Hi, I'd like us to do a four-wheel robot car chassis, sold as a kit to schools and hobbyists. They bring their own battery, motor driver and controller; we supply the rolling base with its driven wheels. I expect about 2,000 kits a year, and the parts should cost us under $20 a kit. We have the usual small-maker shop (laser, router, printers, a small mill, a soldering bench), plus outside moulders and metal shops and the hobby component importers.

It runs on 6 V, indoors, on smooth floors. It has to carry 1 kg on top and still do 0.6 m/s. Classes run these in mazes with 290 mm clear lanes, so it must turn right round on the spot in one. It should clear 12 mm under the belly for cable covers. The storage trays take 280 x 180 mm and 90 mm of height, and I want the bare base under 600 g because of postage. Kids will grab a wheel at full speed, and the structure has to take that.

People screw bare boards straight onto these things, solder side down, with M3 or smaller screws, so give them plenty of places to do it. They also want a 9 g micro servo at either end, which needs a 23 x 12.5 mm opening and two screws 28 mm apart. A class should be able to build it with ordinary hand tools, with no glue and no soldering.

## Design

**What the maze and the 1 kg ask for**

1. **Wheel load.** I allow 0.53 kg for the base. With 1 kg aboard, each wheel carries 1.53 × 9.81 / 4 = 3.75 N. There is no suspension, so on an uneven floor two diagonal wheels can carry it all, at 7.5 N each.

2. **Turning.** Steered front wheels can't turn a car on the spot, so the two sides run at different speeds and the tyres scrub. With wheels 54 mm ahead of or behind the centre and 67.6 mm to the side, the driving share of the friction is 54/86.5 = 0.62. At a friction of 0.6 that takes 0.62 × 0.6 × 3.75 N × 0.0325 m = 0.045 N m a wheel. Rolling adds about 0.005, which makes 0.05 N m.

3. **A grabbed wheel.** I allow 0.15 N m, about twice the motor's stall torque, for the inertia of the rotor.

**Four cheap drives in a 180 mm width**

4. **Gearmotor.** I choose the catalogue TT unit: 48:1, 6 V, 250 rpm free, 0.078 N m stalled and about 0.02 N m continuous.
   - Metal-geared motors of 25 mm diameter weigh around 100 g each. Four of them with wheels would pass 500 g before any structure, and they strain the $20. Four TT units and wheels weigh 4 × (30.6 + 32) = 250 g.
   - The 120:1 version would run at 100 rpm, or 0.34 m/s, which is too slow.
   - Two motors with belts to the second wheels give 2 × 0.078 = 0.156 N m against the 0.20 that a spin needs.
   - Straight gearmotors of this length, end to end across the car, take 2 × 64.2 + 2 × 25.8 = 180 mm with no gaps. The right-angle unit lies along the car instead.

5. **Wheel.** The matching 65 mm wheel presses 6.9 mm onto the shaft, and the flats carry the torque. An 80 mm wheel, with the same room over it, would make the car about 92 mm high.

6. **Wheelbase.** The two motors of a side lie tail to tail. Each reaches 53 mm behind its axle, and 2 mm between them gives 108 mm. Nose to nose, about 70 mm would be possible and would scrub less. But then 1 kg tips the car once it sits 54 mm from the middle, against about 80 mm here.

**Two decks that insulate and need no tools**

7. **Material and process.** Both decks are 3 mm acrylic, laser-cut. Aluminium would short bare boards. Moulds at perhaps $20,000 would add $10 a kit in the first year, half the budget. As a beam over the 184 mm between posts, the top deck has about 95 mm of net width at mid-length. Then 10 N gives 460 N mm / 142 mm³ = 3.2 MPa and about 2 mm of sag, somewhat more because only the corners are held. A 2 mm sheet would sag 3.4 times as far.

8. **Outline.** The decks are 250 × 160 mm. Their ends lie on a 128 mm radius about the centre, so the car spins inside a 256 mm circle. A plain rectangle of that size measures 297 mm corner to corner and would jam in the lane. The rear end has a shallow recess.

9. **Deck spacing.** Brass M3 posts of 20 and 30 mm put the top deck's underside at 71.25 mm, 6.25 mm above the tyres. With 40 mm in all it would hit them. The posts stand at ±92, ±75.5 mm, about 3.5 mm clear of the tyres.

10. **Lower deck.** Its wheel notches leave a spine 102.8 mm wide. The tyre clears the notch by 2.1 mm at the outer end, at deck level.

**Holding a gearbox that wants to lift off**

11. **T-brackets.** The gearbox stands on the lower deck, so the wheel load tries to lift it. Two laser-cut acrylic T's clamp it, with their heads hooked under the deck. Angle brackets would need eight or more extra screws into the deck. The inner T rises through a closed slot, and the outer one slides into an open slot.

12. **Bracket load.** The wheel sits 38 mm outboard of the gearbox's inboard edge, and the outer bracket 20.3 mm. So 7.5 N becomes 14 N. A grabbed wheel adds 150 N mm / 14 mm = 11 N, where 14 mm is the distance from the gear case's rear edge to the far end of the bracket's head. All 25 N on one 3.5 mm shoulder gives 25 × 3.5 / 4.5 = 19 MPa, and the small relief in its corner can about double that. Acrylic breaks near 70.

13. **Screws.** M3 × 30 screws enter from outboard. Their heads clear the wheel by 0.9 mm. Turned round, the 5.2 mm of thread and nut past the bracket would hit it, as only 3.3 mm is free.

14. **Lower nut.** The lower screw is 2.5 mm above the deck and the nut's half-width is 2.75 mm. A seat engraved 0.3 mm deep lets the nut lie on a flat. The seat also stops it turning, since no spanner reaches it.

**What the drives give**

| Each wheel | Needs | Has |
|---|---|---|
| Straight, loaded | 0.005 N m | 0.02 N m continuous |
| Spin, smooth floor | 0.05 N m | 0.078 N m at stall, so seconds at a time |
| Outboard journal, load on two wheels | 7.5 N × 38 / 18.8 = 15 N | supplier's plain bearing, to be tested |

**Leads and the buyer's electronics**

15. Each motor gets two 26 AWG leads, 200 mm long, with a keyed two-pole plug. We solder them before packing, and a cable tie round the can takes the pull. The slack lies coiled on the lower deck, and the plugs pass up through the top deck's 8 mm oblongs. The buyer's driver needs 2 A a channel and a cut-off after 10 s above 0.5 A, because a stalled motor takes 6 V × 1.5 A = 9 W. Many hobby drivers have no such cut-off, and a jammed wheel can then make the motor hot enough to burn a child. So each red lead runs through a bimetal cut-out that opens at 50 °C and closes again as it cools. It lies on top of the can under the same cable tie, as only 1.25 mm is free below. Before release it must be tested to pass loaded spins and to open in a stall, at half throttle too, before the can gets hot enough to burn. The model shows the cut-out's case, but not the two tails that join it into the lead.

**Making**

- Top deck: laser-cut red acrylic. Every opening is in the one profile.
- Lower deck: the same, with the four nut seats engraved in the same set-up.
- T-brackets, eight: laser-cut clear acrylic, holes included.
- Bought: gearmotors, wheels, posts, screws, nuts, plugs, thermal cut-outs and ties. The deck screws have a nylon locking patch, because liquid thread lock crazes acrylic.

**Assembly**

1. Push the inner bracket up through the lower deck, set the gearmotor against it and slide in the outer bracket. The gearmotors come in two hands, one for each diagonal of the car. The right one sits with its cut-out on top and its leads inboard.
2. Lay the lower nut in its seat, and put both screws in from outboard. Hold the bracket heads up against the deck while turning the lower screw into its nut, then fit the upper nut. Tighten to only 0.1 N m.
3. Press the wheels on, pushing against the shaft's inboard end.
4. Fit the lower posts, the upper posts and then the top deck.

To change a motor, pull its wheel first, as it covers the screws.

**Check against the brief**

- 1 kg on top: met by the top deck and brackets, standing still, with its centre on the car's centreline and within about 80 mm of the middle. Nearer the ends it tips the car, and for starts and stops it must lie closer to the middle. The lower deck isn't shown to hold: its rear corners, which carry two posts, must be worked out. The motors' journals are to be tested.
- 0.6 m/s loaded: met by calculation, with the full 6 V at the motors. 250 × (1 − 0.005/0.078) = 234 rpm, or 0.80 m/s.
- Turn in a 290 mm lane: met at 256 mm on a flat, smooth floor with the load at the middle. With the load off the middle, the car turns about another point and sweeps wider. At a friction near 1, such as a rubber mat, or with only two wheels carrying the weight, the loaded car stalls. On two wheels, scrub alone takes 0.62 × 0.6 × 7.5 N × 0.0325 m = 0.09 N m each. That stays open: it needs a stronger gearmotor, or a chassis that keeps all four wheels down.
- 12 mm belly clearance: met, 15.25 mm under the bracket heads, or about 13 mm if the wheels lean three degrees (38 mm × 0.052 = 2 mm).
- Tray 280 × 180 × 90 mm: met, 250 × 161 × 76.7 mm over wheels and screw heads.
- Under 600 g: met, about 530 g.
- 6 V: met. A loaded spin draws about 1 A a motor, 4 A in all, and AA cells sag too far for that. The instructions must ask for a 6 V supply that gives 6 A.
- Grabbed wheel: the brackets hold by calculation at the 0.15 N m I allow, with about 40 MPa against 70. The real peak is to be measured. The plastic gears, the output shaft and the wheel's socket are to be tested.
- Servo: met, 23 × 12.5 mm with screws 28 mm apart, at either end.
- Bare boards: met for smaller screws. M3 screws pass freely through the 3.4 mm controller holes and the wider slots. In the many 3 mm holes they have no nominal clearance, so these must be opened to 3.4 mm and the fit tested.
- Hand tools, no glue or solder: met, but whether children can press the wheels on by hand is to be tested.
- $20: not costed. Laser-cut sheet and catalogue drives serve it, but the parts must be priced before release.
- 2,000 kits a year: not shown. Laser time for 4,000 decks and 16,000 brackets, and bench time for 8,000 motors, are to be worked out.

Weak spots still open: play in the brackets may let a wheel lean by an estimated two or three degrees. Sheet of closer thickness would allow shorter bracket holes, with less play. Acrylic is brittle, and the web between the rear corner slot and the wheel notch is only 1.3 mm. That slot must be shortened in the lower deck.

design.py (build123d, millimetres) builds the pieces and their assembly, and ends with product, the parts list, where each made piece names the folder of its shop programs. Its other words: bodies: what moves as one, the first standing still; joins: how the copies of a body hold; joints: a tree, each at 0 in the pose drawn; rolls: how it runs on the floor; cables: drawn only; order: each copy with the way it comes from, and how far; show: about six seconds of the product at work; along: threaded on before the wire is fixed; carries: the load of its use; yearly: how many are made in a year; spec: the ratings, loads, sizes and flows of such a product; drives: what moves each axis; tools: tool points with their payload.

FILE: design.py
"""Four-wheel skid-steer robot chassis: two laser-cut decks and eight brackets, with bought posts, 48:1 gearmotors and wheels."""

from math import cos, degrees, pi, radians, sin, tan

from build123d import *


# Both decks, in the chassis' own frame: x forward to the convex end, y to the left
SHEET = 3
DECK_W, END_R, CORNER_R = 160, 128, 6
RECESS_X, RECESS_W, RECESS_FLARE, RECESS_R = -114.5, 68, 22, 2
POST_X, POST_Y = 92, 75.5
M3, M3_CLEAR, HOLE = 3, 3.4, 3
ROW_PITCH, ROW_ANGLE, ROW_HOLES = 7, 27.5, 6          # a row runs inward from each post
END_ROW_X, FRONT_ROW_Y, REAR_HOLE_Y = 108, (0, 9, 17, 25), 25
REAR_SLOT_L = 37.5
CORNER_SLOT = ((-102.5, 38), (-89.4, 63.6))
CORNER_HOLE = (-87.5, 46.5)

# Top deck
EDGE_Y, EDGE_SLOT_W, EDGE_HOLE_X = 68, 5, 82.5
EDGE_SLOTS = ((0, 55), (45, 22), (70, 12))             # centre, length
SERVO_X, SERVO_WINDOW = 78, (23, 12.5)                 # takes a 9 g micro servo (SG90), screws 28 apart
SERVO_SCREWS, SERVO_HOLE, SERVO_SIDE_HOLE = 28, 2.5, (93.3, 7)
DIAGONAL_SLOT, WIDE_SLOT = ((68.3, 18), (93, 35.2)), 3.5
HEX_X, HEX_Y, HEX_R = 29, 38.7, 7
OBLONG_W, OBLONG_ALONG, OBLONG_ACROSS, OBLONG_Y = 8, 23, 18, 17.5
CROSS_SLOT_L = 40.5
CRESCENT_AT, CRESCENT_R, CRESCENT_FROM = (-61, 45.6), 12, 58
CHEVRON_AT, CHEVRON_PITCH, CHEVRON_H, CHEVRON_W = (66.3, 47.7), 10, 12.6, 5
CHEVRON_RUN, CHEVRON_R = 7.6, (2, 3)
TOP_PAIRS = ((-81.7, 58), (-48, 18.8), (-11, 18.8), (37.5, 32), (76.5, 32))
BOARD_HOLES = ((18.5, 33.5), (45.2, 33.5), (18.5, 17), (46.5, 17), (13.3, -35.2))
CONTROLLER_HOLES, CONTROLLER_HOLE = ((13.7, 48.3), (61.8, 40.8), (14.2, -18.3), (60, -17.5), (62, -35.3)), 3.4

# Lower deck
NOTCH_X0, NOTCH_X1, NOTCH_R = 16, 86.6, 6
WIRE_HOLE, WIRE_HOLE_X = 12.5, (23, 53)
OVAL_X, OVAL = -87, (30, 50)
TRIANGLE_APEX, TRIANGLE_BASE, TRIANGLE_W, TRIANGLE_R = 81, 100.3, 46, 2.5
LOWER_PAIRS = ((-87.5, 31), (-92.7, 35.3), (0, 65))
NUT_SEAT, ENGRAVED = (4.4, 3), 0.3                     # sinks each lower nut, so that the gearbox stands on the deck

# Posts: bought M3 hexagon standoffs, the upper one screwed onto the lower one's stud
POST_AF, LOWER_POST_L, UPPER_POST_L, POST_CHAMFER = 4.7, 20, 30, 0.35
STUD_L, STUD_RELIEF, M3_CORE, M3_PITCH = 6, (2.3, 1.1), 2.5, 0.5
POST_THREAD_L, POST_DRILL_L, M3_MOUTH = 7, 9, 3.2
UPPER_POST_TURN = 15                                                  # where the thread happens to seat

# T-brackets
STEM_W, HEAD_W, HEAD_H, HEAD_R = 11, 18, 3, 1
SLOT_PLAY = (0.2, 0.4)                                 # in the deck: on the stem's width, and on its thickness
STEM_OVER, STEM_R, RELIEF_R = 4.5, 4, 0.75             # the stem's top, and the reliefs at its foot, inside the deck
BRACKET_HOLE = (3.8, 3.2)                              # oblong upward, so that the head closes on a deck of 2.7 to 3.3

# Bought TT gearmotor to its catalogue sizes, in its own frame: z along the output shaft toward the wheel, x toward the nose
BODY_L, BOX_NOSE, BOX_BACK, BOX_H, BOX_W, BOX_R, BOX_EDGE = 64.2, 11.2, -25.8, 22.5, 18.8, 4.5, 0.4
NECK_END, NECK_D, NECK_W = -37, 22.4, 17.2
TAB_L, TAB_W, TAB_T, TAB_HOLE = 5, 5, 2.5, 2.8
MOUNT_X, MOUNT_PITCH, MOUNT_HOLE = -20.6, 17.5, 3.2                   # the TT gearmotor's standard mounting holes
SHAFT_D, SHAFT_AF, SHAFT_TIPS, SHOULDER_Z, LEAD_IN = 5.4, 3.6, 36.8, 11.5, 0.3    # the TT gearmotor's standard shaft, with parallel flats
JOURNAL_D, RUN_PLAY, TIP_HOLE = 7, 0.1, (1.5, 5)
NUB_X, NUB_D, NUB_H = -12, 4, 1.8
CASE_SCREW_AT, CASE_SCREW, CASE_SCREW_L, CASE_SINK, CASE_SEAT_Z = (-22.8, 4.8), 2, 14, 4, 7.5
LUG_X, LUG_L, LUG_W, HOOK_L, HOOK_T = -30.5, 3, 3.6, 0.8, 1
STRAP_T, STRAP_W, STRAP_EYE, STRAP_WEB = 1, 10, 4, 3
RATIO, FREE_RPM, STALL_NM, RATED_NM = 48, 250, 0.078, 0.02            # at 6 V: 0.15 A running free, 1.5 A stalled, 0.5 A at the rated torque

# Its size 130 motor, in its own frame: +z toward the gears from the front face, solder tabs toward +x
MOTOR_D, MOTOR_AF, CAN_L, CAP_L, CAP_EDGE, REAR_BOSS = 20, 15, 20, 5, 1.2, (10, 2)
BRUSH_Z, BRUSH_Y, BRUSH_W, BRUSH_T, BRUSH_OUT = -22, 6, 2, 0.3, 3

# Bought 65 mm TT wheel, in its own frame: z outward from the middle of the tread
WHEEL_D, WHEEL_W, WHEEL_OVER_HUB, DRAFT = 65, 25.8, 30, 0.6
SOCKET_D = 5.3                                                        # the TT wheel's standard socket: straight, and 0.1 tight on the shaft's round
LIP_R, LIP_T, LIP_EDGE, SEAT_R, BARREL_T, BARREL_DRAFT = 26.5, 2, 0.9, 24.6, 1.6, 1
FACE_R, WINDOW_R, FACE_Z, SPOKE_T = 23.8, 21.7, 11, 2.8
SPOKES, SPOKE_TIP, VALLEY_R, VALLEY_ROUND = 5, 5.2, 10.4, 3.5
DISH_R, DISH_DEPTH, DIMPLE_AT, DIMPLE_D = 8.7, 2, 15.5, 1.2
PIP_FOOT, PIP_TOP, PIP_H = 3.4, 1.4, 1.4
BOSS_D, BOSS_END_Z, TUBE_D, RIB_T, RIB_Z = 11.25, 6, 8.2, 1.2, (-4, -6)
SHOULDER, SIDE_R, SIDE_SINK = (31.7, 10.3), 28.7, 0.7                 # where the crown ends (r, z), where the tyre is widest, how far the lip stands proud
TYRE_T, BEAD_GRIP = 2, 1                                              # beads and liner are stretched 4 % onto their seat
GROOVE_W, GROOVE_DEPTH, RING_GROOVES, CROSS_GROOVES, GROOVE_SLANT, GROOVE_END_R = 0.6, 0.6, (0, 3.6, 7.6), 48, 18, 30.2
LINER_R, LINER_W = 30, 17.6

# Leads of 200 mm, tied to the motor, with their slack coiled on the lower deck, and plugs (JST XH, two poles)
LEAD_D, LEAD_BEND, LEAD_Y, LEAD_PITCH, PLUG, PLUG_PITCH = 1.2, 5.5, 4, 1.4, (7.5, 7.3, 4.1), 2.5
SLACK_AT, SLACK_R, SLACK_QUARTERS = (21.5, 14.5), 7.2, 14
TIE_X, TIE_W, TIE_T, TIE_HEAD = -39.5, 2.5, 1, (4.5, 3.3)
CUT_OUT_X, CUT_OUT = -41.5, (7.5, 20, 3.5)             # the thermal cut-out, across the top of the can behind its cradle

# Lay-out. The chassis stands with its front toward -y and its left side toward +x
CHASSIS = Rot(Z=-90)
WHEELBASE, MOTOR_Y = 108, 39                           # leaves 2 between the tails of the two motors of a side; their mounts' play takes 0.6
AXLE_X, AXLE_Z = WHEELBASE / 2, WHEEL_D / 2
DECK_TOP = AXLE_Z - BOX_H / 2
LOWER_Z = DECK_TOP - SHEET
UPPER_Z = DECK_TOP + LOWER_POST_L + UPPER_POST_L
HALF = BOX_W / 2
SPINE_Y = MOTOR_Y + HALF + SHEET
BRACKET_X = AXLE_X + MOUNT_X
NUT_SEAT_AT = (BRACKET_X, MOTOR_Y - HALF - SHEET - NUT_SEAT[1] / 2)
HUB_END_Z = WHEEL_W / 2 - WHEEL_OVER_HUB
WHEEL_Z = SHOULDER_Z - HUB_END_Z
MOTOR_BACK = BOX_NOSE - BODY_L + REAR_BOSS[1]
MOTOR_X = MOTOR_BACK + CAP_L + CAN_L
LEAD_Z = -NECK_W / 2 - STRAP_T - LEAD_D / 2
PLUG_AT = (SLACK_AT[0] - SLACK_R - LEAD_BEND - PLUG[0] / 2, SLACK_AT[1] + LEAD_BEND + PLUG_PITCH)
NUT_AF, NUT_H, PAN_HEAD, DECK_SCREW_L, MOTOR_SCREW_L = 5.5, 2.4, (5.6, 2.4), 8, 30    # ISO 4032 and ISO 7045, M3
DRIVES = {"front left": (1, 1, 32), "front right": (1, -1, 40), "rear right": (-1, -1, 8), "rear left": (-1, 1, 6)}    # end, side, a spoke's angle

UP = (Align.CENTER, Align.CENTER, Align.MIN)
DOWN = (Align.CENTER, Align.CENTER, Align.MAX)


def pairs(*points):
    """Each point, left and right."""
    return sorted({(x, side * y) for x, y in points for side in (1, -1)})


def fours(*points):
    """Each point, left and right, front and rear."""
    return pairs(*[(end * x, y) for x, y in points for end in (1, -1)])


def polar(r, angle):
    return r * cos(radians(angle)), r * sin(radians(angle))


def level(z):
    return Plane.XY.offset(z)


def slot_between(a, b, width):
    with BuildSketch(mode=Mode.PRIVATE) as slot:
        SlotCenterPoint(((a[0] + b[0]) / 2, (a[1] + b[1]) / 2), b, width)
    return slot.sketch


def flatted(d, across):
    """A circle with two flats, square to x."""
    with BuildSketch(mode=Mode.PRIVATE) as section:
        Circle(d / 2)
        Rectangle(across, 2 * d, mode=Mode.INTERSECT)
    return section.sketch


def turned(*profile):
    """The section of a turned shape from its (r, z) corners."""
    with BuildSketch(Plane.XZ, mode=Mode.PRIVATE) as section:
        Polygon(*profile, align=None)
    return section.sketch


def drafted(d, top, end):
    """A round boss that hangs from top down to end, where it is d across."""
    with BuildPart(mode=Mode.PRIVATE) as boss:
        with Locations((0, 0, end)):
            Cone(d / 2, d / 2 + (top - end) * tan(radians(DRAFT)), top - end, align=UP)
    return boss.part


# ---------------------------------------------------------------- made: decks and brackets

def deck_blank():
    """The outline and the holes at both ends, which the two decks share."""
    flare = END_R * tan(radians(RECESS_FLARE))
    row = [(POST_X + k * ROW_PITCH * sin(radians(ROW_ANGLE)), POST_Y - k * ROW_PITCH * cos(radians(ROW_ANGLE))) for k in range(1, ROW_HOLES + 1)]
    with BuildSketch(mode=Mode.PRIVATE) as blank:
        with Locations(Rot(Z=90)):
            Circle(END_R)
        Rectangle(3 * END_R, DECK_W, mode=Mode.INTERSECT)
        fillet([v for v in blank.vertices() if abs(v.Y) > DECK_W / 2 - 1], CORNER_R)
        Polygon((RECESS_X, -RECESS_W / 2), (RECESS_X, RECESS_W / 2), (RECESS_X - END_R, RECESS_W / 2 + flare), (RECESS_X - END_R, -RECESS_W / 2 - flare), align=None, mode=Mode.SUBTRACT)
        fillet([v for v in blank.vertices() if v.X < RECESS_X + 1], RECESS_R)
        with Locations(*fours((POST_X, POST_Y))):
            Circle(M3_CLEAR / 2, mode=Mode.SUBTRACT)
        with Locations(*fours(*row), *pairs(*[(END_ROW_X, y) for y in FRONT_ROW_Y], (-END_ROW_X, REAR_HOLE_Y), CORNER_HOLE)):
            Circle(HOLE / 2, mode=Mode.SUBTRACT)
        with Locations((-END_ROW_X, 0)):
            SlotOverall(REAR_SLOT_L, HOLE, rotation=90, mode=Mode.SUBTRACT)
        for side in (1, -1):
            add(slot_between(*[(x, side * y) for x, y in CORNER_SLOT], HOLE), mode=Mode.SUBTRACT)
        Circle(HOLE / 2, mode=Mode.SUBTRACT)
    return blank.sketch


def chevron():
    with BuildSketch(mode=Mode.PRIVATE) as arrow:
        h = CHEVRON_H / 2
        Polygon((0, -h), (CHEVRON_W, -h), (CHEVRON_W + CHEVRON_RUN, 0), (CHEVRON_W, h), (0, h), (CHEVRON_RUN, 0), align=None)
        for x, r in zip((CHEVRON_RUN, CHEVRON_W + CHEVRON_RUN), CHEVRON_R):
            fillet(arrow.vertices().sort_by_distance((x, 0, 0))[0], r)
    return arrow.sketch


def make_top_deck():
    with BuildPart() as deck:
        with BuildSketch():
            add(deck_blank())
            # Cable-tie slots along both edges
            for x, length in EDGE_SLOTS:
                with Locations(*fours((x, EDGE_Y))):
                    SlotOverall(length, EDGE_SLOT_W, mode=Mode.SUBTRACT)
            with Locations(*fours((EDGE_HOLE_X, EDGE_Y))):
                Circle(EDGE_SLOT_W / 2, mode=Mode.SUBTRACT)
            # A servo window at each end, between two diagonal slots
            with Locations(*fours((SERVO_X, 0))):
                Rectangle(*SERVO_WINDOW, mode=Mode.SUBTRACT)
                with GridLocations(SERVO_SCREWS, 0, 2, 1):
                    Circle(SERVO_HOLE / 2, mode=Mode.SUBTRACT)
            for end, side in fours((1, 1)):
                add(slot_between(*[(end * x, side * y) for x, y in DIAGONAL_SLOT], WIDE_SLOT), mode=Mode.SUBTRACT)
            # Wire openings and cross slots in the middle
            with Locations(*fours((HEX_X, HEX_Y))):
                RegularPolygon(HEX_R, 6, rotation=90, mode=Mode.SUBTRACT)
            with Locations(*pairs((0, HEX_Y))):
                SlotOverall(OBLONG_ALONG, OBLONG_W, mode=Mode.SUBTRACT)
            with Locations(*pairs((0, OBLONG_Y))):
                SlotOverall(OBLONG_ACROSS, OBLONG_W, rotation=90, mode=Mode.SUBTRACT)
            with Locations(*fours((HEX_X, 0))):
                SlotOverall(CROSS_SLOT_L, HOLE, rotation=90, mode=Mode.SUBTRACT)
            # Crescents behind, chevrons in front
            for side in (1, -1):
                with BuildLine(mode=Mode.PRIVATE) as bow:
                    CenterArc((CRESCENT_AT[0], side * CRESCENT_AT[1]), CRESCENT_R, side * CRESCENT_FROM, side * 180)
                SlotArc(bow.edge(), WIDE_SLOT, mode=Mode.SUBTRACT)
            arrow = chevron()
            with Locations(*pairs(*[(CHEVRON_AT[0] + k * CHEVRON_PITCH, CHEVRON_AT[1]) for k in range(3)])):
                add(arrow, mode=Mode.SUBTRACT)
            # Screw holes for the buyer's boards and battery holder
            with Locations(*pairs(*TOP_PAIRS), *fours(SERVO_SIDE_HOLE), *BOARD_HOLES):
                Circle(HOLE / 2, mode=Mode.SUBTRACT)
            with Locations(*CONTROLLER_HOLES):
                Circle(CONTROLLER_HOLE / 2, mode=Mode.SUBTRACT)
        extrude(amount=SHEET)
    return deck.part


def make_lower_deck():
    with BuildPart() as deck:
        with BuildSketch() as plan:
            add(deck_blank())
            # Wheel notches
            with Locations(*fours(((NOTCH_X0 + NOTCH_X1) / 2, SPINE_Y + DECK_W / 2))):
                RectangleRounded(NOTCH_X1 - NOTCH_X0, DECK_W, NOTCH_R, mode=Mode.SUBTRACT)
            fillet([v for v in plan.vertices() if abs(v.Y) > DECK_W / 2 - 0.01 and abs(v.X) < NOTCH_X1 + 1], NOTCH_R)
            # A closed slot for each inner bracket, an open one for each outer bracket
            with Locations(*fours(*[(BRACKET_X, MOTOR_Y + way * (HALF + SHEET / 2)) for way in (1, -1)])):
                Rectangle(STEM_W + SLOT_PLAY[0], SHEET + SLOT_PLAY[1], mode=Mode.SUBTRACT)
            # Windows and holes
            with Locations(*fours(*[(x, 0) for x in WIRE_HOLE_X])):
                Circle(WIRE_HOLE / 2, mode=Mode.SUBTRACT)
            with Locations((OVAL_X, 0)):
                Ellipse(OVAL[0] / 2, OVAL[1] / 2, mode=Mode.SUBTRACT)
            with BuildSketch(mode=Mode.SUBTRACT) as window:
                Polygon((TRIANGLE_APEX, 0), (TRIANGLE_BASE, -TRIANGLE_W / 2), (TRIANGLE_BASE, TRIANGLE_W / 2), align=None)
                fillet(window.vertices(), TRIANGLE_R)
            with Locations(*pairs(*LOWER_PAIRS)):
                Circle(HOLE / 2, mode=Mode.SUBTRACT)
        extrude(amount=SHEET)
        # An engraved seat beside each inner bracket, in which the lower nut lies on a flat
        with BuildSketch(level(SHEET)):
            with Locations(*fours(NUT_SEAT_AT)):
                Rectangle(*NUT_SEAT)
        extrude(amount=-ENGRAVED, mode=Mode.SUBTRACT)
    return deck.part


def make_bracket():
    """Stands on y = 0, where its head hooks under the deck."""
    axle = AXLE_Z - LOWER_Z
    with BuildPart() as bracket:
        with BuildSketch() as plan:
            Rectangle(STEM_W, axle + MOUNT_PITCH / 2 + STEM_OVER, align=(Align.CENTER, Align.MIN))
            fillet(plan.vertices().group_by(Axis.Y)[-1], STEM_R)
            with Locations((0, RELIEF_R)), GridLocations(STEM_W, 0, 2, 1):
                Circle(RELIEF_R, mode=Mode.SUBTRACT)
            Rectangle(HEAD_W, HEAD_H, align=(Align.CENTER, Align.MAX))
            fillet(plan.vertices().group_by(Axis.Y)[0], HEAD_R)
            with Locations((0, axle)), GridLocations(0, MOUNT_PITCH, 1, 2):
                SlotOverall(*BRACKET_HOLE, rotation=90, mode=Mode.SUBTRACT)
        extrude(amount=SHEET)
    return bracket.part


# ---------------------------------------------------------------- bought: posts

def hexagon(length):
    """A length of hexagon bar, its corners turned off at both ends."""
    r, c = POST_AF / 2 / cos(radians(30)), POST_CHAMFER
    with BuildPart(mode=Mode.PRIVATE) as bar:
        with BuildSketch():
            RegularPolygon(r, 6)
        extrude(amount=length)
        revolve(turned((0, 0), (r - c - 0.05, 0), (r + 1, c + 1.05), (r + 1, length - c - 1.05), (r - c - 0.05, length), (0, length)), Axis.Z, mode=Mode.INTERSECT)
    return bar.part


def tapped_hole(z, way):
    """The section of an M3 blind hole that enters at z."""
    r, core = M3 / 2, M3_CORE / 2
    return turned(*[(x, z + way * depth) for x, depth in ((0, 0), (M3_MOUTH / 2, 0), (r, M3_MOUTH / 2 - r), (r, POST_THREAD_L), (core, POST_THREAD_L), (core, POST_DRILL_L), (0, POST_DRILL_L + core * tan(radians(31))))])


def make_upper_post():
    with BuildPart() as post:
        add(hexagon(UPPER_POST_L))
        for z, way in ((0, 1), (UPPER_POST_L, -1)):
            revolve(tapped_hole(z, way), Axis.Z, mode=Mode.SUBTRACT)
    return post.part


def make_lower_post():
    z, r, neck, tip = LOWER_POST_L, M3 / 2, STUD_RELIEF[0] / 2, LOWER_POST_L + STUD_L
    with BuildPart() as post:
        add(hexagon(LOWER_POST_L))
        revolve(turned((0, z), (neck, z), (neck, z + STUD_RELIEF[1]), (r, z + STUD_RELIEF[1]), (r, tip - POST_CHAMFER), (r - POST_CHAMFER, tip), (0, tip)), Axis.Z)
        revolve(tapped_hole(0, 1), Axis.Z, mode=Mode.SUBTRACT)
    return post.part


# ---------------------------------------------------------------- bought: the gearmotor's outside

def half_shell():
    """What case and cover share. The joint face is z = 0."""
    neck = NECK_W / 2
    with BuildPart(mode=Mode.PRIVATE) as shell:
        # Gear chamber, nose tab and motor cradle
        with BuildSketch() as plan:
            with Locations(((BOX_NOSE + BOX_BACK) / 2, 0)):
                Rectangle(BOX_NOSE - BOX_BACK, BOX_H)
            fillet(plan.vertices().group_by(Axis.X)[-1], BOX_R)
        extrude(amount=HALF)
        fillet(shell.edges().group_by(Axis.Z)[-1], BOX_EDGE)
        with Locations((BOX_NOSE + TAB_L / 2, 0)):
            Box(TAB_L, TAB_W, TAB_T / 2, align=UP)
            Cylinder(TAB_HOLE / 2, TAB_T, align=UP, mode=Mode.SUBTRACT)
        across = Plane.YZ.offset(NECK_END) * Rot(Z=90)
        extrude(across * flatted(NECK_D, NECK_W), BOX_BACK - NECK_END)
        extrude(across * flatted(MOTOR_D, MOTOR_AF), MOTOR_X - NECK_END, mode=Mode.SUBTRACT)
        split(bisect_by=Plane.XY)
        # Output bearing, and the holes for the mounting and housing screws
        Cylinder((JOURNAL_D + RUN_PLAY) / 2, HALF, align=UP, mode=Mode.SUBTRACT)
        with Locations(*pairs((MOUNT_X, MOUNT_PITCH / 2))):
            Cylinder(MOUNT_HOLE / 2, HALF, align=UP, mode=Mode.SUBTRACT)
        with Locations(*pairs(CASE_SCREW_AT)):
            Cylinder(CASE_SCREW / 2, CASE_SEAT_Z, align=UP, mode=Mode.SUBTRACT)
        # Hook for the strap, with a ramp behind it
        with BuildSketch(Plane.XZ):
            under, top = neck + STRAP_T, neck + STRAP_T + HOOK_T
            Polygon((LUG_X - LUG_L, neck), (LUG_X, neck), (LUG_X, under), (LUG_X + HOOK_L, under), (LUG_X + HOOK_L, top), (LUG_X - HOOK_L / 2, top), align=None)
        extrude(amount=LUG_W / 2, both=True)
    return shell.part


def make_gear_case():
    """The inboard shell."""
    return half_shell()


def make_gear_cover():
    """The outboard shell, with the sunk screw heads and the nub over the gear pin."""
    with BuildPart() as cover:
        add(half_shell())
        with Locations((NUB_X, 0, HALF)):
            Cylinder(NUB_D / 2, NUB_H, align=UP)
        with Locations(*[(x, y, CASE_SEAT_Z) for x, y in pairs(CASE_SCREW_AT)]):
            Cylinder(CASE_SINK / 2, HALF - CASE_SEAT_Z, align=UP, mode=Mode.SUBTRACT)
    return cover.part


def make_strap():
    """Taut from the hooks over the cradle's end and round the motor's cap, with an eye for each hook and one for the cap's boss."""
    with BuildSketch(mode=Mode.PRIVATE) as wrapped:
        with Locations((MOTOR_BACK + CAP_L / 2, 0)):
            RectangleRounded(CAP_L, MOTOR_AF, CAP_EDGE)
        with Locations((NECK_END / 2, 0)):
            Rectangle(-NECK_END, NECK_W)
        make_hull()
    with BuildPart() as strap:
        with BuildSketch(Plane.XZ):
            offset(wrapped.sketch, STRAP_T)
            add(wrapped.sketch, mode=Mode.SUBTRACT)
        extrude(amount=STRAP_W / 2, both=True)
        split(bisect_by=Plane.YZ.offset(LUG_X + STRAP_WEB), keep=Keep.BOTTOM)
        with BuildSketch(Plane.YZ.offset(MOTOR_BACK)):
            RectangleRounded(REAR_BOSS[0] + 2 * STRAP_WEB, MOTOR_AF - 2 * CAP_EDGE, STRAP_WEB)
        extrude(amount=-STRAP_T)
        with Locations((MOTOR_BACK, 0)):
            Cylinder(REAR_BOSS[0] / 2, 4 * STRAP_T, rotation=(0, 90, 0), mode=Mode.SUBTRACT)
        with Locations((LUG_X - STRAP_EYE / 2, 0)):
            Box(STRAP_EYE, STRAP_W - 2 * STRAP_WEB, 2 * NECK_W, mode=Mode.SUBTRACT)
    return strap.part


def make_motor_can():
    with BuildPart() as can:
        extrude(flatted(MOTOR_D, MOTOR_AF), -CAN_L)
    return can.part


def make_motor_cap():
    with BuildPart() as cap:
        extrude(level(-CAN_L) * flatted(MOTOR_D, MOTOR_AF), -CAP_L)
        fillet(cap.edges().group_by(Axis.Z)[0], CAP_EDGE)
        with Locations((0, 0, -CAN_L - CAP_L)):
            Cylinder(REAR_BOSS[0] / 2, REAR_BOSS[1], align=DOWN)
    return cap.part


def make_motor_brush():
    """Its outer end, the solder tab, which stands on the cap's flat at x = 0."""
    with BuildPart() as brush:
        with BuildSketch(Plane.XZ):
            Rectangle(BRUSH_OUT, BRUSH_W, align=(Align.MIN, Align.CENTER))
            with Locations((BRUSH_OUT - BRUSH_W / 2, 0)):
                Circle(BRUSH_W / 4, mode=Mode.SUBTRACT)
        extrude(amount=BRUSH_T / 2, both=True)
    return brush.part


def make_output_shaft():
    """Flatted at both ends; the wheel stops on the journal's shoulder."""
    tip, r = SHAFT_TIPS / 2, JOURNAL_D / 2
    with BuildPart() as shaft:
        extrude(flatted(SHAFT_D, SHAFT_AF), tip, both=True)
        chamfer(shaft.edges().group_by(Axis.Z)[0] + shaft.edges().group_by(Axis.Z)[-1], LEAD_IN)
        revolve(turned((0, -SHOULDER_Z), (SHAFT_D / 2, -SHOULDER_Z), (SHAFT_D / 2, -HALF), (r, -HALF), (r, SHOULDER_Z - LEAD_IN), (r - LEAD_IN, SHOULDER_Z), (0, SHOULDER_Z)), Axis.Z)
        with Locations((0, 0, tip), (0, 0, TIP_HOLE[1] - tip)):
            Cylinder(TIP_HOLE[0] / 2, TIP_HOLE[1], align=DOWN, mode=Mode.SUBTRACT)
    return shaft.part


# ---------------------------------------------------------------- bought: the wheel

def spoke_window():
    """The opening between two spokes, about +x."""
    half = 180 / SPOKES
    tip = polar(WINDOW_R, half - degrees(SPOKE_TIP / 2 / WINDOW_R))
    with BuildSketch(mode=Mode.PRIVATE) as window:
        with BuildLine():
            Polyline(tip, (VALLEY_R, 0), (tip[0], -tip[1]))
            ThreePointArc((tip[0], -tip[1]), (WINDOW_R, 0), tip)
        make_face()
        fillet(window.vertices().sort_by(Axis.X)[0], VALLEY_ROUND)
        fillet(window.vertices().group_by(Axis.X)[-1], 0.6)
    return window.sketch


def make_rim():
    edge, back, slope = WHEEL_W / 2, FACE_Z - SPOKE_T, tan(radians(DRAFT))
    barrel, dish = SEAT_R - BARREL_T, FACE_Z - DISH_DEPTH
    with BuildPart(mode=Mode.PRIVATE) as rib:
        with BuildSketch(level(back)):
            with Locations((SHAFT_D / 2, 0)):
                Rectangle(barrel + BARREL_T / 2 - SHAFT_D / 2, RIB_T + 2 * (back - RIB_Z[1]) * slope, align=(Align.MIN, Align.CENTER))
        extrude(amount=RIB_Z[1] - back - 1, taper=DRAFT)
        split(bisect_by=Plane((barrel, 0, RIB_Z[1]), z_dir=(RIB_Z[0] - RIB_Z[1], 0, barrel - TUBE_D / 2)), keep=Keep.TOP)
    with BuildPart() as rim:
        # Barrel with a round lip on each side, and the dished face with the gate's pip in its middle
        with BuildSketch(Plane.XZ) as section:
            with BuildLine():
                Polyline((DISH_R, FACE_Z), (WINDOW_R + 0.3, FACE_Z), (FACE_R, edge), (LIP_R, edge), (LIP_R, edge - LIP_T), (SEAT_R, edge - LIP_T),
                         (SEAT_R, LIP_T - edge), (LIP_R, LIP_T - edge), (LIP_R, -edge), (barrel + (back + edge) * tan(radians(BARREL_DRAFT)), -edge), (barrel, back), (0, back),
                         (0, dish + PIP_H), (PIP_TOP / 2, dish + PIP_H), (PIP_FOOT / 2, dish))
                TangentArc((PIP_FOOT / 2, dish), (DISH_R, FACE_Z), tangent=(1, 0))
            make_face()
            fillet([v for v in section.vertices() if abs(v.Y) > edge - 0.01], LIP_EDGE)
        revolve(axis=Axis.Z)
        # Five spokes, each with a dimple and a rib behind it
        window = spoke_window()
        with BuildSketch(level(back)):
            with PolarLocations(0, SPOKES, 180 / SPOKES):
                add(window)
        extrude(amount=SPOKE_T, mode=Mode.SUBTRACT)
        with Locations((0, 0, FACE_Z)), PolarLocations(DIMPLE_AT, SPOKES):
            Cone(DIMPLE_D / 4, DIMPLE_D / 2, DIMPLE_D / 4, align=DOWN, mode=Mode.SUBTRACT)
        with PolarLocations(0, SPOKES):
            add(rib.part)
        # Hub: its socket is pressed onto the TT shaft's flats, up to the journal's shoulder
        add(drafted(BOSS_D, back, BOSS_END_Z))
        add(drafted(TUBE_D, BOSS_END_Z, HUB_END_Z))
        extrude(level(HUB_END_Z) * flatted(SOCKET_D, SHAFT_AF), dish - BARREL_T - HUB_END_Z, mode=Mode.SUBTRACT)
        chamfer(rim.faces().sort_by(Axis.Z)[0].inner_wires()[0].edges(), LEAD_IN)
    return rim.part


def tread(depth):
    """The tyre's section, depth under its skin: crown and shoulders to where it is widest, then straight in to the axis."""
    side, corner = WHEEL_W / 2 - depth, (SHOULDER[0] - depth, SHOULDER[1])
    with BuildSketch(mode=Mode.PRIVATE) as section:
        with BuildLine():
            crown = TangentArc((WHEEL_D / 2 - depth, 0), corner, tangent=(0, 1))
            TangentArc(corner, (SIDE_R, side), tangent=crown % 1)
            mirror(about=Plane.XZ)
            Polyline((SIDE_R, side), (0, side), (0, -side), (SIDE_R, -side))
        make_face()
    return section.sketch


def cross_groove():
    """On +x: an S that is slanted in the tread's middle and runs out square over both shoulders."""
    half = WHEEL_W / 2
    sway = half * tan(radians(GROOVE_SLANT / 2))
    with BuildPart(mode=Mode.PRIVATE) as groove:
        with BuildSketch(Plane.YZ.offset(GROOVE_END_R)):
            with BuildLine():
                for y in (-GROOVE_W / 2, GROOVE_W / 2):
                    for way in (1, -1):
                        TangentArc((y - way * sway, way * half), (y, 0), tangent=(0, -way))
                for way in (1, -1):
                    Line(*[(y - way * sway, way * half) for y in (-GROOVE_W / 2, GROOVE_W / 2)])
            make_face()
        extrude(amount=WHEEL_D / 2 + GROOVE_DEPTH - GROOVE_END_R, dir=(1, 0, 0))
        with BuildSketch(Plane.XZ):
            add(tread(GROOVE_DEPTH))
        revolve(axis=Axis.Z, mode=Mode.SUBTRACT)
    return groove.part


def make_tyre():
    bead, seat, side = WHEEL_W / 2 - LIP_T, SEAT_R - BEAD_GRIP, WHEEL_W / 2
    groove = cross_groove()
    with BuildPart() as tyre:
        # A hollow casing whose smooth side walls fall toward the rim, and whose beads sit behind its lips
        with BuildSketch(Plane.XZ):
            add(tread(0))
            with BuildSketch(mode=Mode.SUBTRACT):
                add(tread(TYRE_T))
                Rectangle(WHEEL_D, 2 * (bead - TYRE_T), mode=Mode.INTERSECT)
            Rectangle(2 * seat, 2 * WHEEL_W, mode=Mode.SUBTRACT)
            with BuildSketch(mode=Mode.SUBTRACT):
                with BuildLine():
                    wall = TangentArc((SIDE_R, side), (LIP_R, side - SIDE_SINK), tangent=(-1, 0))
                    Polyline(wall @ 1, (LIP_R, bead), (0, bead), (0, WHEEL_W), (SIDE_R, WHEEL_W), wall @ 0)
                make_face()
                mirror(about=Plane.XZ)
            # Grooves round the tread
            with BuildSketch(mode=Mode.SUBTRACT):
                with Locations(*pairs(*[(WHEEL_D / 2, z) for z in RING_GROOVES])):
                    Rectangle(3 * TYRE_T, GROOVE_W)
                add(tread(GROOVE_DEPTH - 0.1), mode=Mode.SUBTRACT)
        revolve(axis=Axis.Z)
        # Grooves across it
        with PolarLocations(0, CROSS_GROOVES, 180 / CROSS_GROOVES):
            add(groove, mode=Mode.SUBTRACT)
    return tyre.part


def make_liner():
    with BuildPart() as liner:
        with BuildSketch():
            Circle(LINER_R)
            Circle(SEAT_R - BEAD_GRIP, mode=Mode.SUBTRACT)
        extrude(amount=LINER_W / 2, both=True)
    return liner.part


# ---------------------------------------------------------------- bought: plugs, ties and fasteners

def make_plug():
    """Lies on z = 0; the leads enter at -x, pole 1 (red) lies at +y, and two ribs key it."""
    length, width, height = PLUG
    with BuildPart() as plug:
        Box(length, width, height, align=UP)
        with Locations(*[(x, y, height) for x, y in pairs((0, PLUG_PITCH))]):
            Box(length, 0.8, 0.7, align=UP)
        with Locations(*[(x, y, height / 2) for x, y in fours((length / 2, PLUG_PITCH / 2))]):
            Box(3, 1.4, 1.4, mode=Mode.SUBTRACT)
    return plug.part


def make_cable_tie():
    """Across the gearbox's x, drawn tight round the can, the thermal cut-out on its +y side, the strap and both leads; its head lies inboard."""
    with BuildSketch(mode=Mode.PRIVATE) as bundle:
        add(flatted(MOTOR_D, MOTOR_AF), rotation=90)
        Rectangle(STRAP_W, NECK_W + 2 * STRAP_T)
        with Locations((MOTOR_D / 2 + CUT_OUT[2], 0)):
            Rectangle(CUT_OUT[2] + 1, CUT_OUT[1], align=(Align.MAX, Align.CENTER))
        with Locations((0, LEAD_Z)):
            SlotCenterToCenter(2 * LEAD_Y, LEAD_D)
        make_hull()
    with BuildPart() as tie:
        with BuildSketch(Plane.YZ):
            offset(bundle.sketch, TIE_T)
            add(bundle.sketch, mode=Mode.SUBTRACT)
        extrude(amount=TIE_W / 2, both=True)
        with Locations((0, 0, LEAD_Z - LEAD_D / 2)):
            Box(TIE_HEAD[0], TIE_HEAD[0], TIE_HEAD[1], align=DOWN)
    return tie.part


def make_cut_out():
    """The case, which lies on z = 0 with its length along y. The two tails that join it into the red lead aren't drawn."""
    with BuildPart() as cut_out:
        Box(*CUT_OUT, align=UP)
        fillet(cut_out.edges().filter_by(Axis.Y), 0.5)
    return cut_out.part


def pan_screw(d, length, head_d, head_h, point):
    with BuildPart(mode=Mode.PRIVATE) as screw:
        Cylinder(head_d / 2, head_h, align=UP)
        fillet(screw.edges().group_by(Axis.Z)[-1], 0.58 * head_h)
        for turn in (0, 90):
            extrude(Location((0, 0, head_h), (0, 0, turn)) * turned((-0.28 * head_d, 0), (-0.08 * head_d, -0.7 * head_h), (0.08 * head_d, -0.7 * head_h), (0.28 * head_d, 0)),
                    0.06 * head_d, both=True, mode=Mode.SUBTRACT)
        revolve(turned((0, 0), (0, -length), (point[0] / 2, -length), (d / 2, point[1] - length), (d / 2, 0)), Axis.Z)
    return screw.part


def make_deck_screw():
    return pan_screw(M3, DECK_SCREW_L, *PAN_HEAD, (2.3, 0.35))


def make_motor_screw():
    return pan_screw(M3, MOTOR_SCREW_L, *PAN_HEAD, (2.3, 0.35))


def make_housing_screw():
    return pan_screw(CASE_SCREW, CASE_SCREW_L, 3.8, 1.66, (0.4, 1.6))


def make_nut():
    with BuildPart() as nut:
        with BuildSketch():
            RegularPolygon(NUT_AF / 2, 6, major_radius=False)
        extrude(amount=NUT_H)
        revolve(turned((M3 / 2, 0), (2.7, 0), (3.4, 0.4), (3.4, NUT_H - 0.4), (2.7, NUT_H), (M3 / 2, NUT_H)), Axis.Z, mode=Mode.INTERSECT)
    return nut.part


# ---------------------------------------------------------------- where each drive's pieces lie

def placed(forward, left, z):
    """A point or direction of the chassis' frame, as the chassis stands."""
    return [left, -forward, z]


class Drive:
    def __init__(self, name, end, side, spoke):
        self.name, self.end, self.side = name, end, side
        self.up = -end * side    # 1 where the gearmotor's +y points up, -1 where it lies the other way over
        self.box = CHASSIS * Plane((end * AXLE_X, side * MOTOR_Y, AXLE_Z), x_dir=(end, 0, 0), z_dir=(0, side, 0)).location
        self.motor = self.box * Location((MOTOR_X, 0, 0), (0, 90, 0))
        self.output = self.box * Rot(Z=-side * spoke + (180 if end < 0 else 0))
        self.wheel = self.output * Pos(Z=WHEEL_Z)
        self.mounts = [self.box * Pos(MOUNT_X, high * self.up * MOUNT_PITCH / 2) for high in (-1, 1)]    # lower, upper

    def bracket(self, way):
        """way: 1 outboard, -1 inboard."""
        return CHASSIS * Location((self.end * BRACKET_X, self.side * (MOTOR_Y + way * (HALF + SHEET / 2)) + SHEET / 2, LOWER_Z), (90, 0, 0))

    def point(self, x, y, z):
        """A point given for the front left drive, on this one."""
        return placed(self.end * x, self.side * y, z)


drives = [Drive(name, *where) for name, where in DRIVES.items()]
corners = fours((POST_Y, POST_X))
FLIP = Rot(X=180)

if __name__ == "__main__":
    lower_post, upper_post, bracket = make_lower_post(), make_upper_post(), make_bracket()
    case, cover, strap, shaft = make_gear_case(), make_gear_cover(), make_strap(), make_output_shaft()
    can, cap, brush = make_motor_can(), make_motor_cap(), make_motor_brush()
    rim, tyre, liner, plug, tie, cut_out = make_rim(), make_tyre(), make_liner(), make_plug(), make_cable_tie(), make_cut_out()
    deck_screw, motor_screw, housing_screw, nut = make_deck_screw(), make_motor_screw(), make_housing_screw(), make_nut()
    assembly = Compound(children=[
        Location((0, 0, LOWER_Z)) * CHASSIS * make_lower_deck(),  # Lower deck-1
        Location((0, 0, UPPER_Z)) * CHASSIS * make_top_deck(),  # Top deck-1
        *[Location((x, y, DECK_TOP)) * lower_post for x, y in corners],  # Lower post
        *[Location((x, y, DECK_TOP + LOWER_POST_L), (0, 0, UPPER_POST_TURN)) * upper_post for x, y in corners],  # Upper post
        *[Location((x, y, LOWER_Z)) * FLIP * deck_screw for x, y in corners],  # Deck screw
        *[Location((x, y, UPPER_Z + SHEET)) * deck_screw for x, y in corners],  # Deck screw
        *[d.bracket(way) * bracket for d in drives for way in (-1, 1)],  # T-bracket
        *[mount * Pos(Z=HALF + SHEET) * motor_screw for d in drives for mount in d.mounts],  # Motor screw
        *[mount * Pos(Z=-HALF - SHEET) * FLIP * nut for d in drives for mount in d.mounts],  # Nut
        *[d.box * FLIP * case for d in drives],  # Gear case
        *[d.box * cover for d in drives],  # Gear cover
        *[d.box * Pos(x, y, CASE_SEAT_Z) * housing_screw for d in drives for x, y in pairs(CASE_SCREW_AT)],  # Housing screw
        *[d.box * strap for d in drives],  # Strap
        *[d.motor * can for d in drives],  # Motor can
        *[d.motor * cap for d in drives],  # Motor cap
        *[d.motor * Pos(x, y, BRUSH_Z) * brush for d in drives for x, y in pairs((MOTOR_AF / 2, BRUSH_Y))],  # Motor brush
        *[d.output * shaft for d in drives],  # Output shaft
        *[d.wheel * rim for d in drives],  # Rim
        *[d.wheel * tyre for d in drives],  # Tyre
        *[d.wheel * liner for d in drives],  # Tyre liner
        *[Location(d.point(*PLUG_AT, DECK_TOP), (0, 0, 90 * d.end)) * plug for d in drives],  # Motor plug
        *[d.box * Pos(X=TIE_X) * Rot(Z=90 - 90 * d.up) * tie for d in drives],  # Cable tie
        *[Location(d.point(AXLE_X + CUT_OUT_X, MOTOR_Y, AXLE_Z + MOTOR_D / 2), (0, 0, 90 * d.end)) * cut_out for d in drives],  # Thermal cut-out
    ])


# ---------------------------------------------------------------- the product

def one(piece, n):
    return f"{piece}-{n}"


def two(piece, n):
    """The two copies that drive n has."""
    return [one(piece, 2 * n - 1), one(piece, 2 * n)]


def made(folder, material, finish):
    return {"folder": folder, "material": material, "finish": finish}


def unit_part(unit, material, finish, grams):
    return {"bought": unit, "material": material, "finish": finish, "grams": grams}


def post(name, *threads):
    return {"bought": f"brass hexagon standoff {name}, {POST_AF} across flats", "material": "brass C360", "finish": "brass",
            "threads": [{"male": male, "d": M3, "pitch": M3_PITCH, "from": [0, 0, z0], "to": [0, 0, z1]} for male, z0, z1 in threads]}


def lead(d, pole):
    """Pole 1 is red, and runs on every gearmotor from its +y tab to pole 1 of the plug; -1 is black. It passes under the tie, and coils down to the plug."""
    high, nose, tail = pole * d.up, d.point(1, 0, 0), d.point(-1, 0, 0)
    tab_x, lead_y, plug_z = AXLE_X + MOTOR_X + BRUSH_Z + BRUSH_W / 2, MOTOR_Y + LEAD_Z, DECK_TOP + PLUG[2] / 2
    drop = (AXLE_Z - plug_z) / SLACK_QUARTERS
    way = [(d.point(tab_x, lead_y, AXLE_Z + high * BRUSH_Y), nose), (d.point(AXLE_X + TIE_X, lead_y, AXLE_Z + high * LEAD_Y), nose)]
    for k in range(SLACK_QUARTERS + 1):
        x, y = polar(SLACK_R, -90 * k)
        way.append((d.point(SLACK_AT[0] + x, SLACK_AT[1] + y, AXLE_Z - k * drop + high * LEAD_PITCH / 2), d.point(y, -x, -drop * 2 / pi)))
    way.append((d.point(PLUG_AT[0] + PLUG[0] / 2 - 1, PLUG_AT[1] + high * PLUG_PITCH / 2, plug_z), tail))
    return {"d": LEAD_D, "finish": "red plastic" if pole > 0 else "black plastic", "through": [["frame", *spot] for spot in way]}


# Both units are catalogue items; their pieces' grams add up to the catalogue's 30.6 and 32, with the gears counted in the shells
GEARMOTOR = f"TT DC gear motor {RATIO}:1, double shaft, {BODY_L} long without its tab, 6 V, {FREE_RPM} rpm, {STALL_NM} N m and 1.5 A stalled"
WHEEL = f"TT wheel {WHEEL_D} x {WHEEL_W} with rubber tyre, socket {SOCKET_D} x {SHAFT_AF}"
RED, YELLOW, WHITE = "#e0222a plastic", "#f7d21c plastic", "white plastic"
FORWARD, LEFT, ABOVE, BELOW = placed(1, 0, 0), placed(0, 1, 0), [0, 0, 1], [0, 0, -1]
bodies, joins, joints, driven, cables, mounting, wheels_on = {"frame": []}, [], [], [], [], [], []

# Supply, driver and sockets are the buyer's, and no part of the kit. The plugs wait on the lower deck; they pass the top deck's oblongs and reach every board hole.
# Rail: 6 V at 6 A (a two-cell lithium pack with its regulator; AA cells sag too far for a loaded turn) -> fuse 7.5 A -> switch 10 A, the only stop -> driver.
#   It carries 0.6 A running free, 2 A at the rated torque, and 6 A with all four motors stalled.
# Driver: four H-bridge channels of 2 A, one a motor, each with an XH socket. The fuse guards only the wiring, so each channel senses its current,
#   and cuts off after 10 s above 0.5 A, before a stalled motor (9 W) has warmed by more than 12 K.
# Each motor: its channel -> pole 1 of the plug (3 A) -> red lead -> thermal cut-out -> +y tab -> motor -> -y tab -> black lead -> pole 2; 26 AWG, 1.5 A at most.
#   The four harnesses are alike, so the same polarity turns both wheels of a side the same way; the right side's channels are reversed to run straight.
# There are no brakes, encoders, sensors or fans.
for n, d in enumerate(drives, 1):
    out, inward, wheel = d.point(0, 1, 0), d.point(0, -1, 0), f"{d.name} wheel"
    road_wheel = [one(p, n) for p in ("Rim", "Tyre liner", "Tyre")]
    gearmotor = [*[one(p, n) for p in ("Gear case", "Gear cover", "Output shaft", "Motor can", "Motor cap", "Strap")], *two("Motor brush", n), *two("Housing screw", n)]
    bodies[wheel] = [one("Output shaft", n), *road_wheel]
    joins += [[one("Rim", n), one("Output shaft", n), "press"], [one("Cable tie", n), one("Motor can", n), "tie"], [one("Cable tie", n), one("Thermal cut-out", n), "tie"]]
    joints.append({"name": wheel, "type": "hinge", "on": "frame", "moves": wheel, "at": d.point(AXLE_X, MOTOR_Y, AXLE_Z), "axis": LEFT})
    # The speed is the free one, 0.85 m/s; at the rated torque it is 0.63 m/s, and the winding loses 1 W.
    # With the full payload, running straight takes 0.005 N m a wheel. A spin on a smooth floor takes about 0.05, for seconds at a time; on a rubber mat it stalls.
    driven.append({"joint": wheel, "by": [one("Gear case", n), one("Output shaft", n)], "rated": RATED_NM, "peak": STALL_NM, "speed": FREE_RPM * 360 // 60})
    cables += [lead(d, 1), lead(d, -1)]

    (inner_bracket, outer_bracket), (lower_nut, upper_nut) = two("T-bracket", n), two("Nut", n)
    mounting += [
        # The leads are soldered on before the tie, which also holds the thermal cut-out on the can
        {"group": f"{d.name} gearmotor", "steps": [{"put": gearmotor}, {"put": [one("Thermal cut-out", n)], "from": ABOVE, "travel": 20}, {"put": [one("Cable tie", n)], "in_place": "tied"}]},
        {"put": [inner_bracket], "from": BELOW, "travel": 35},
        {"put": [f"@{d.name} gearmotor"], "from": ABOVE, "travel": 40},
        {"put": [outer_bracket], "from": out, "travel": 35},
        # The lower nut lies with a flat in its seat, which keeps it from turning; its screw is turned into it while the brackets' heads are pressed up against the deck
        {"put": [lower_nut], "from": ABOVE, "travel": 30},
        {"put": two("Motor screw", n), "from": out, "travel": 35},
        {"put": [upper_nut], "from": inward, "travel": 8},
        {"put": [one("Motor plug", n)], "from": ABOVE, "travel": 30},
    ]
    wheels_on += [{"group": f"{d.name} road wheel", "steps": [{"put": road_wheel}]}, {"put": [f"@{d.name} road wheel"], "from": out, "travel": 35}]

POSTS = range(1, 5)
product = {
    "name": "Four-wheel robot car chassis",
    "yearly": 2000,
    "pieces": {
        "Lower deck": made("lower_deck", "acrylic", RED),
        "Top deck": made("top_deck", "acrylic", RED),
        "T-bracket": made("bracket", "acrylic", "clear"),
        "Lower post": post(f"M3 x {LOWER_POST_L}, male-female", (False, 0, POST_THREAD_L), (True, LOWER_POST_L + STUD_RELIEF[1], LOWER_POST_L + STUD_L)),
        "Upper post": post(f"M3 x {UPPER_POST_L}, female-female", (False, 0, POST_THREAD_L), (False, UPPER_POST_L, UPPER_POST_L - POST_THREAD_L)),
        "Gear case": unit_part(GEARMOTOR, "ABS", YELLOW, 5.4),
        "Gear cover": unit_part(GEARMOTOR, "ABS", YELLOW, 5.4),
        "Housing screw": unit_part(GEARMOTOR, "cold-heading steel C10C", "blackened steel", 0.3),
        "Strap": unit_part(GEARMOTOR, "PVC", "clear", 0.7),
        "Motor can": unit_part(GEARMOTOR, "steel DC01", "zinc steel", 15.7),
        "Motor cap": unit_part(GEARMOTOR, "PA6", "black plastic", 0.8),
        "Motor brush": unit_part(GEARMOTOR, "phosphor bronze", "brass", 0.015),
        "Output shaft": unit_part(GEARMOTOR, "acetal (POM)", WHITE, 2),
        "Rim": unit_part(WHEEL, "ABS", YELLOW, 14),
        "Tyre": unit_part(WHEEL, "rubber NR", "black rubber", 17),
        "Tyre liner": unit_part(WHEEL, "foam", "dark grey foam", 1),
        "Motor plug": {"bought": "plug JST XHP-2 with crimped contacts, 3 A", "material": "PA6", "finish": WHITE, "grams": 0.3},
        "Cable tie": {"bought": f"cable tie {TIE_W} x 150, tail cut off", "material": "PA6", "finish": "black plastic", "grams": 0.2},
        "Thermal cut-out": {"bought": "bimetal thermal cut-out KSD9700, normally closed, opens at 50 C, 5 A, steel case in an insulating film", "material": "steel DC01", "finish": "zinc steel", "grams": 1},
        # The deck screws carry a nylon locking patch, since liquid thread lock crazes acrylic
        "Deck screw": {"bought": f"ISO7045 M3x{DECK_SCREW_L}", "finish": "zinc steel"},
        # The motor screws are plain and only lightly tightened (0.1 N m), so that neither the brackets nor the nuts' seats crack
        "Motor screw": {"bought": f"ISO7045 M3x{MOTOR_SCREW_L}", "finish": "zinc steel"},
        "Nut": {"bought": "ISO4032 M3", "finish": "zinc steel"},
    },
    "bodies": bodies,
    "joins": joins,
    "joints": joints,
    "drives": driven,
    "rolls": {"along": FORWARD, "wheels": [[f"{d.name} wheel", one("Tyre", n)] for n, d in enumerate(drives, 1)]},
    "tools": [{"on": "Top deck-1", "at": [0, 0, UPPER_Z + SHEET], "payload_kg": 1}],
    "carries": [{"on": ["Top deck-1"], "newtons": 10}],
    "cables": cables,
    "order": [
        {"put": ["Lower deck-1"]},
        *mounting,
        *wheels_on,
        {"put": [one("Lower post", n) for n in POSTS], "from": ABOVE, "travel": 50},
        {"put": [one("Deck screw", n) for n in POSTS], "from": BELOW, "travel": 20},
        {"put": [one("Upper post", n) for n in POSTS], "from": ABOVE, "travel": 30},
        {"put": ["Top deck-1"], "from": ABOVE, "travel": 30},
        {"put": [one("Deck screw", n + 4) for n in POSTS], "from": ABOVE, "travel": 20},
    ],
    "show": [{"move": {"roll": 240}, "seconds": 2}, {"move": {"roll": -120}, "seconds": 2.5}, {"move": {"roll": 0}, "seconds": 1.5}],
    "spec": {"size": [DECK_W, 250, None], "grams": 530, "volts": 6,
             "loads": [{"joint": drive["joint"], "newton_metres": 0.15} for drive in driven]},    # a wheel that is blocked at full speed
}
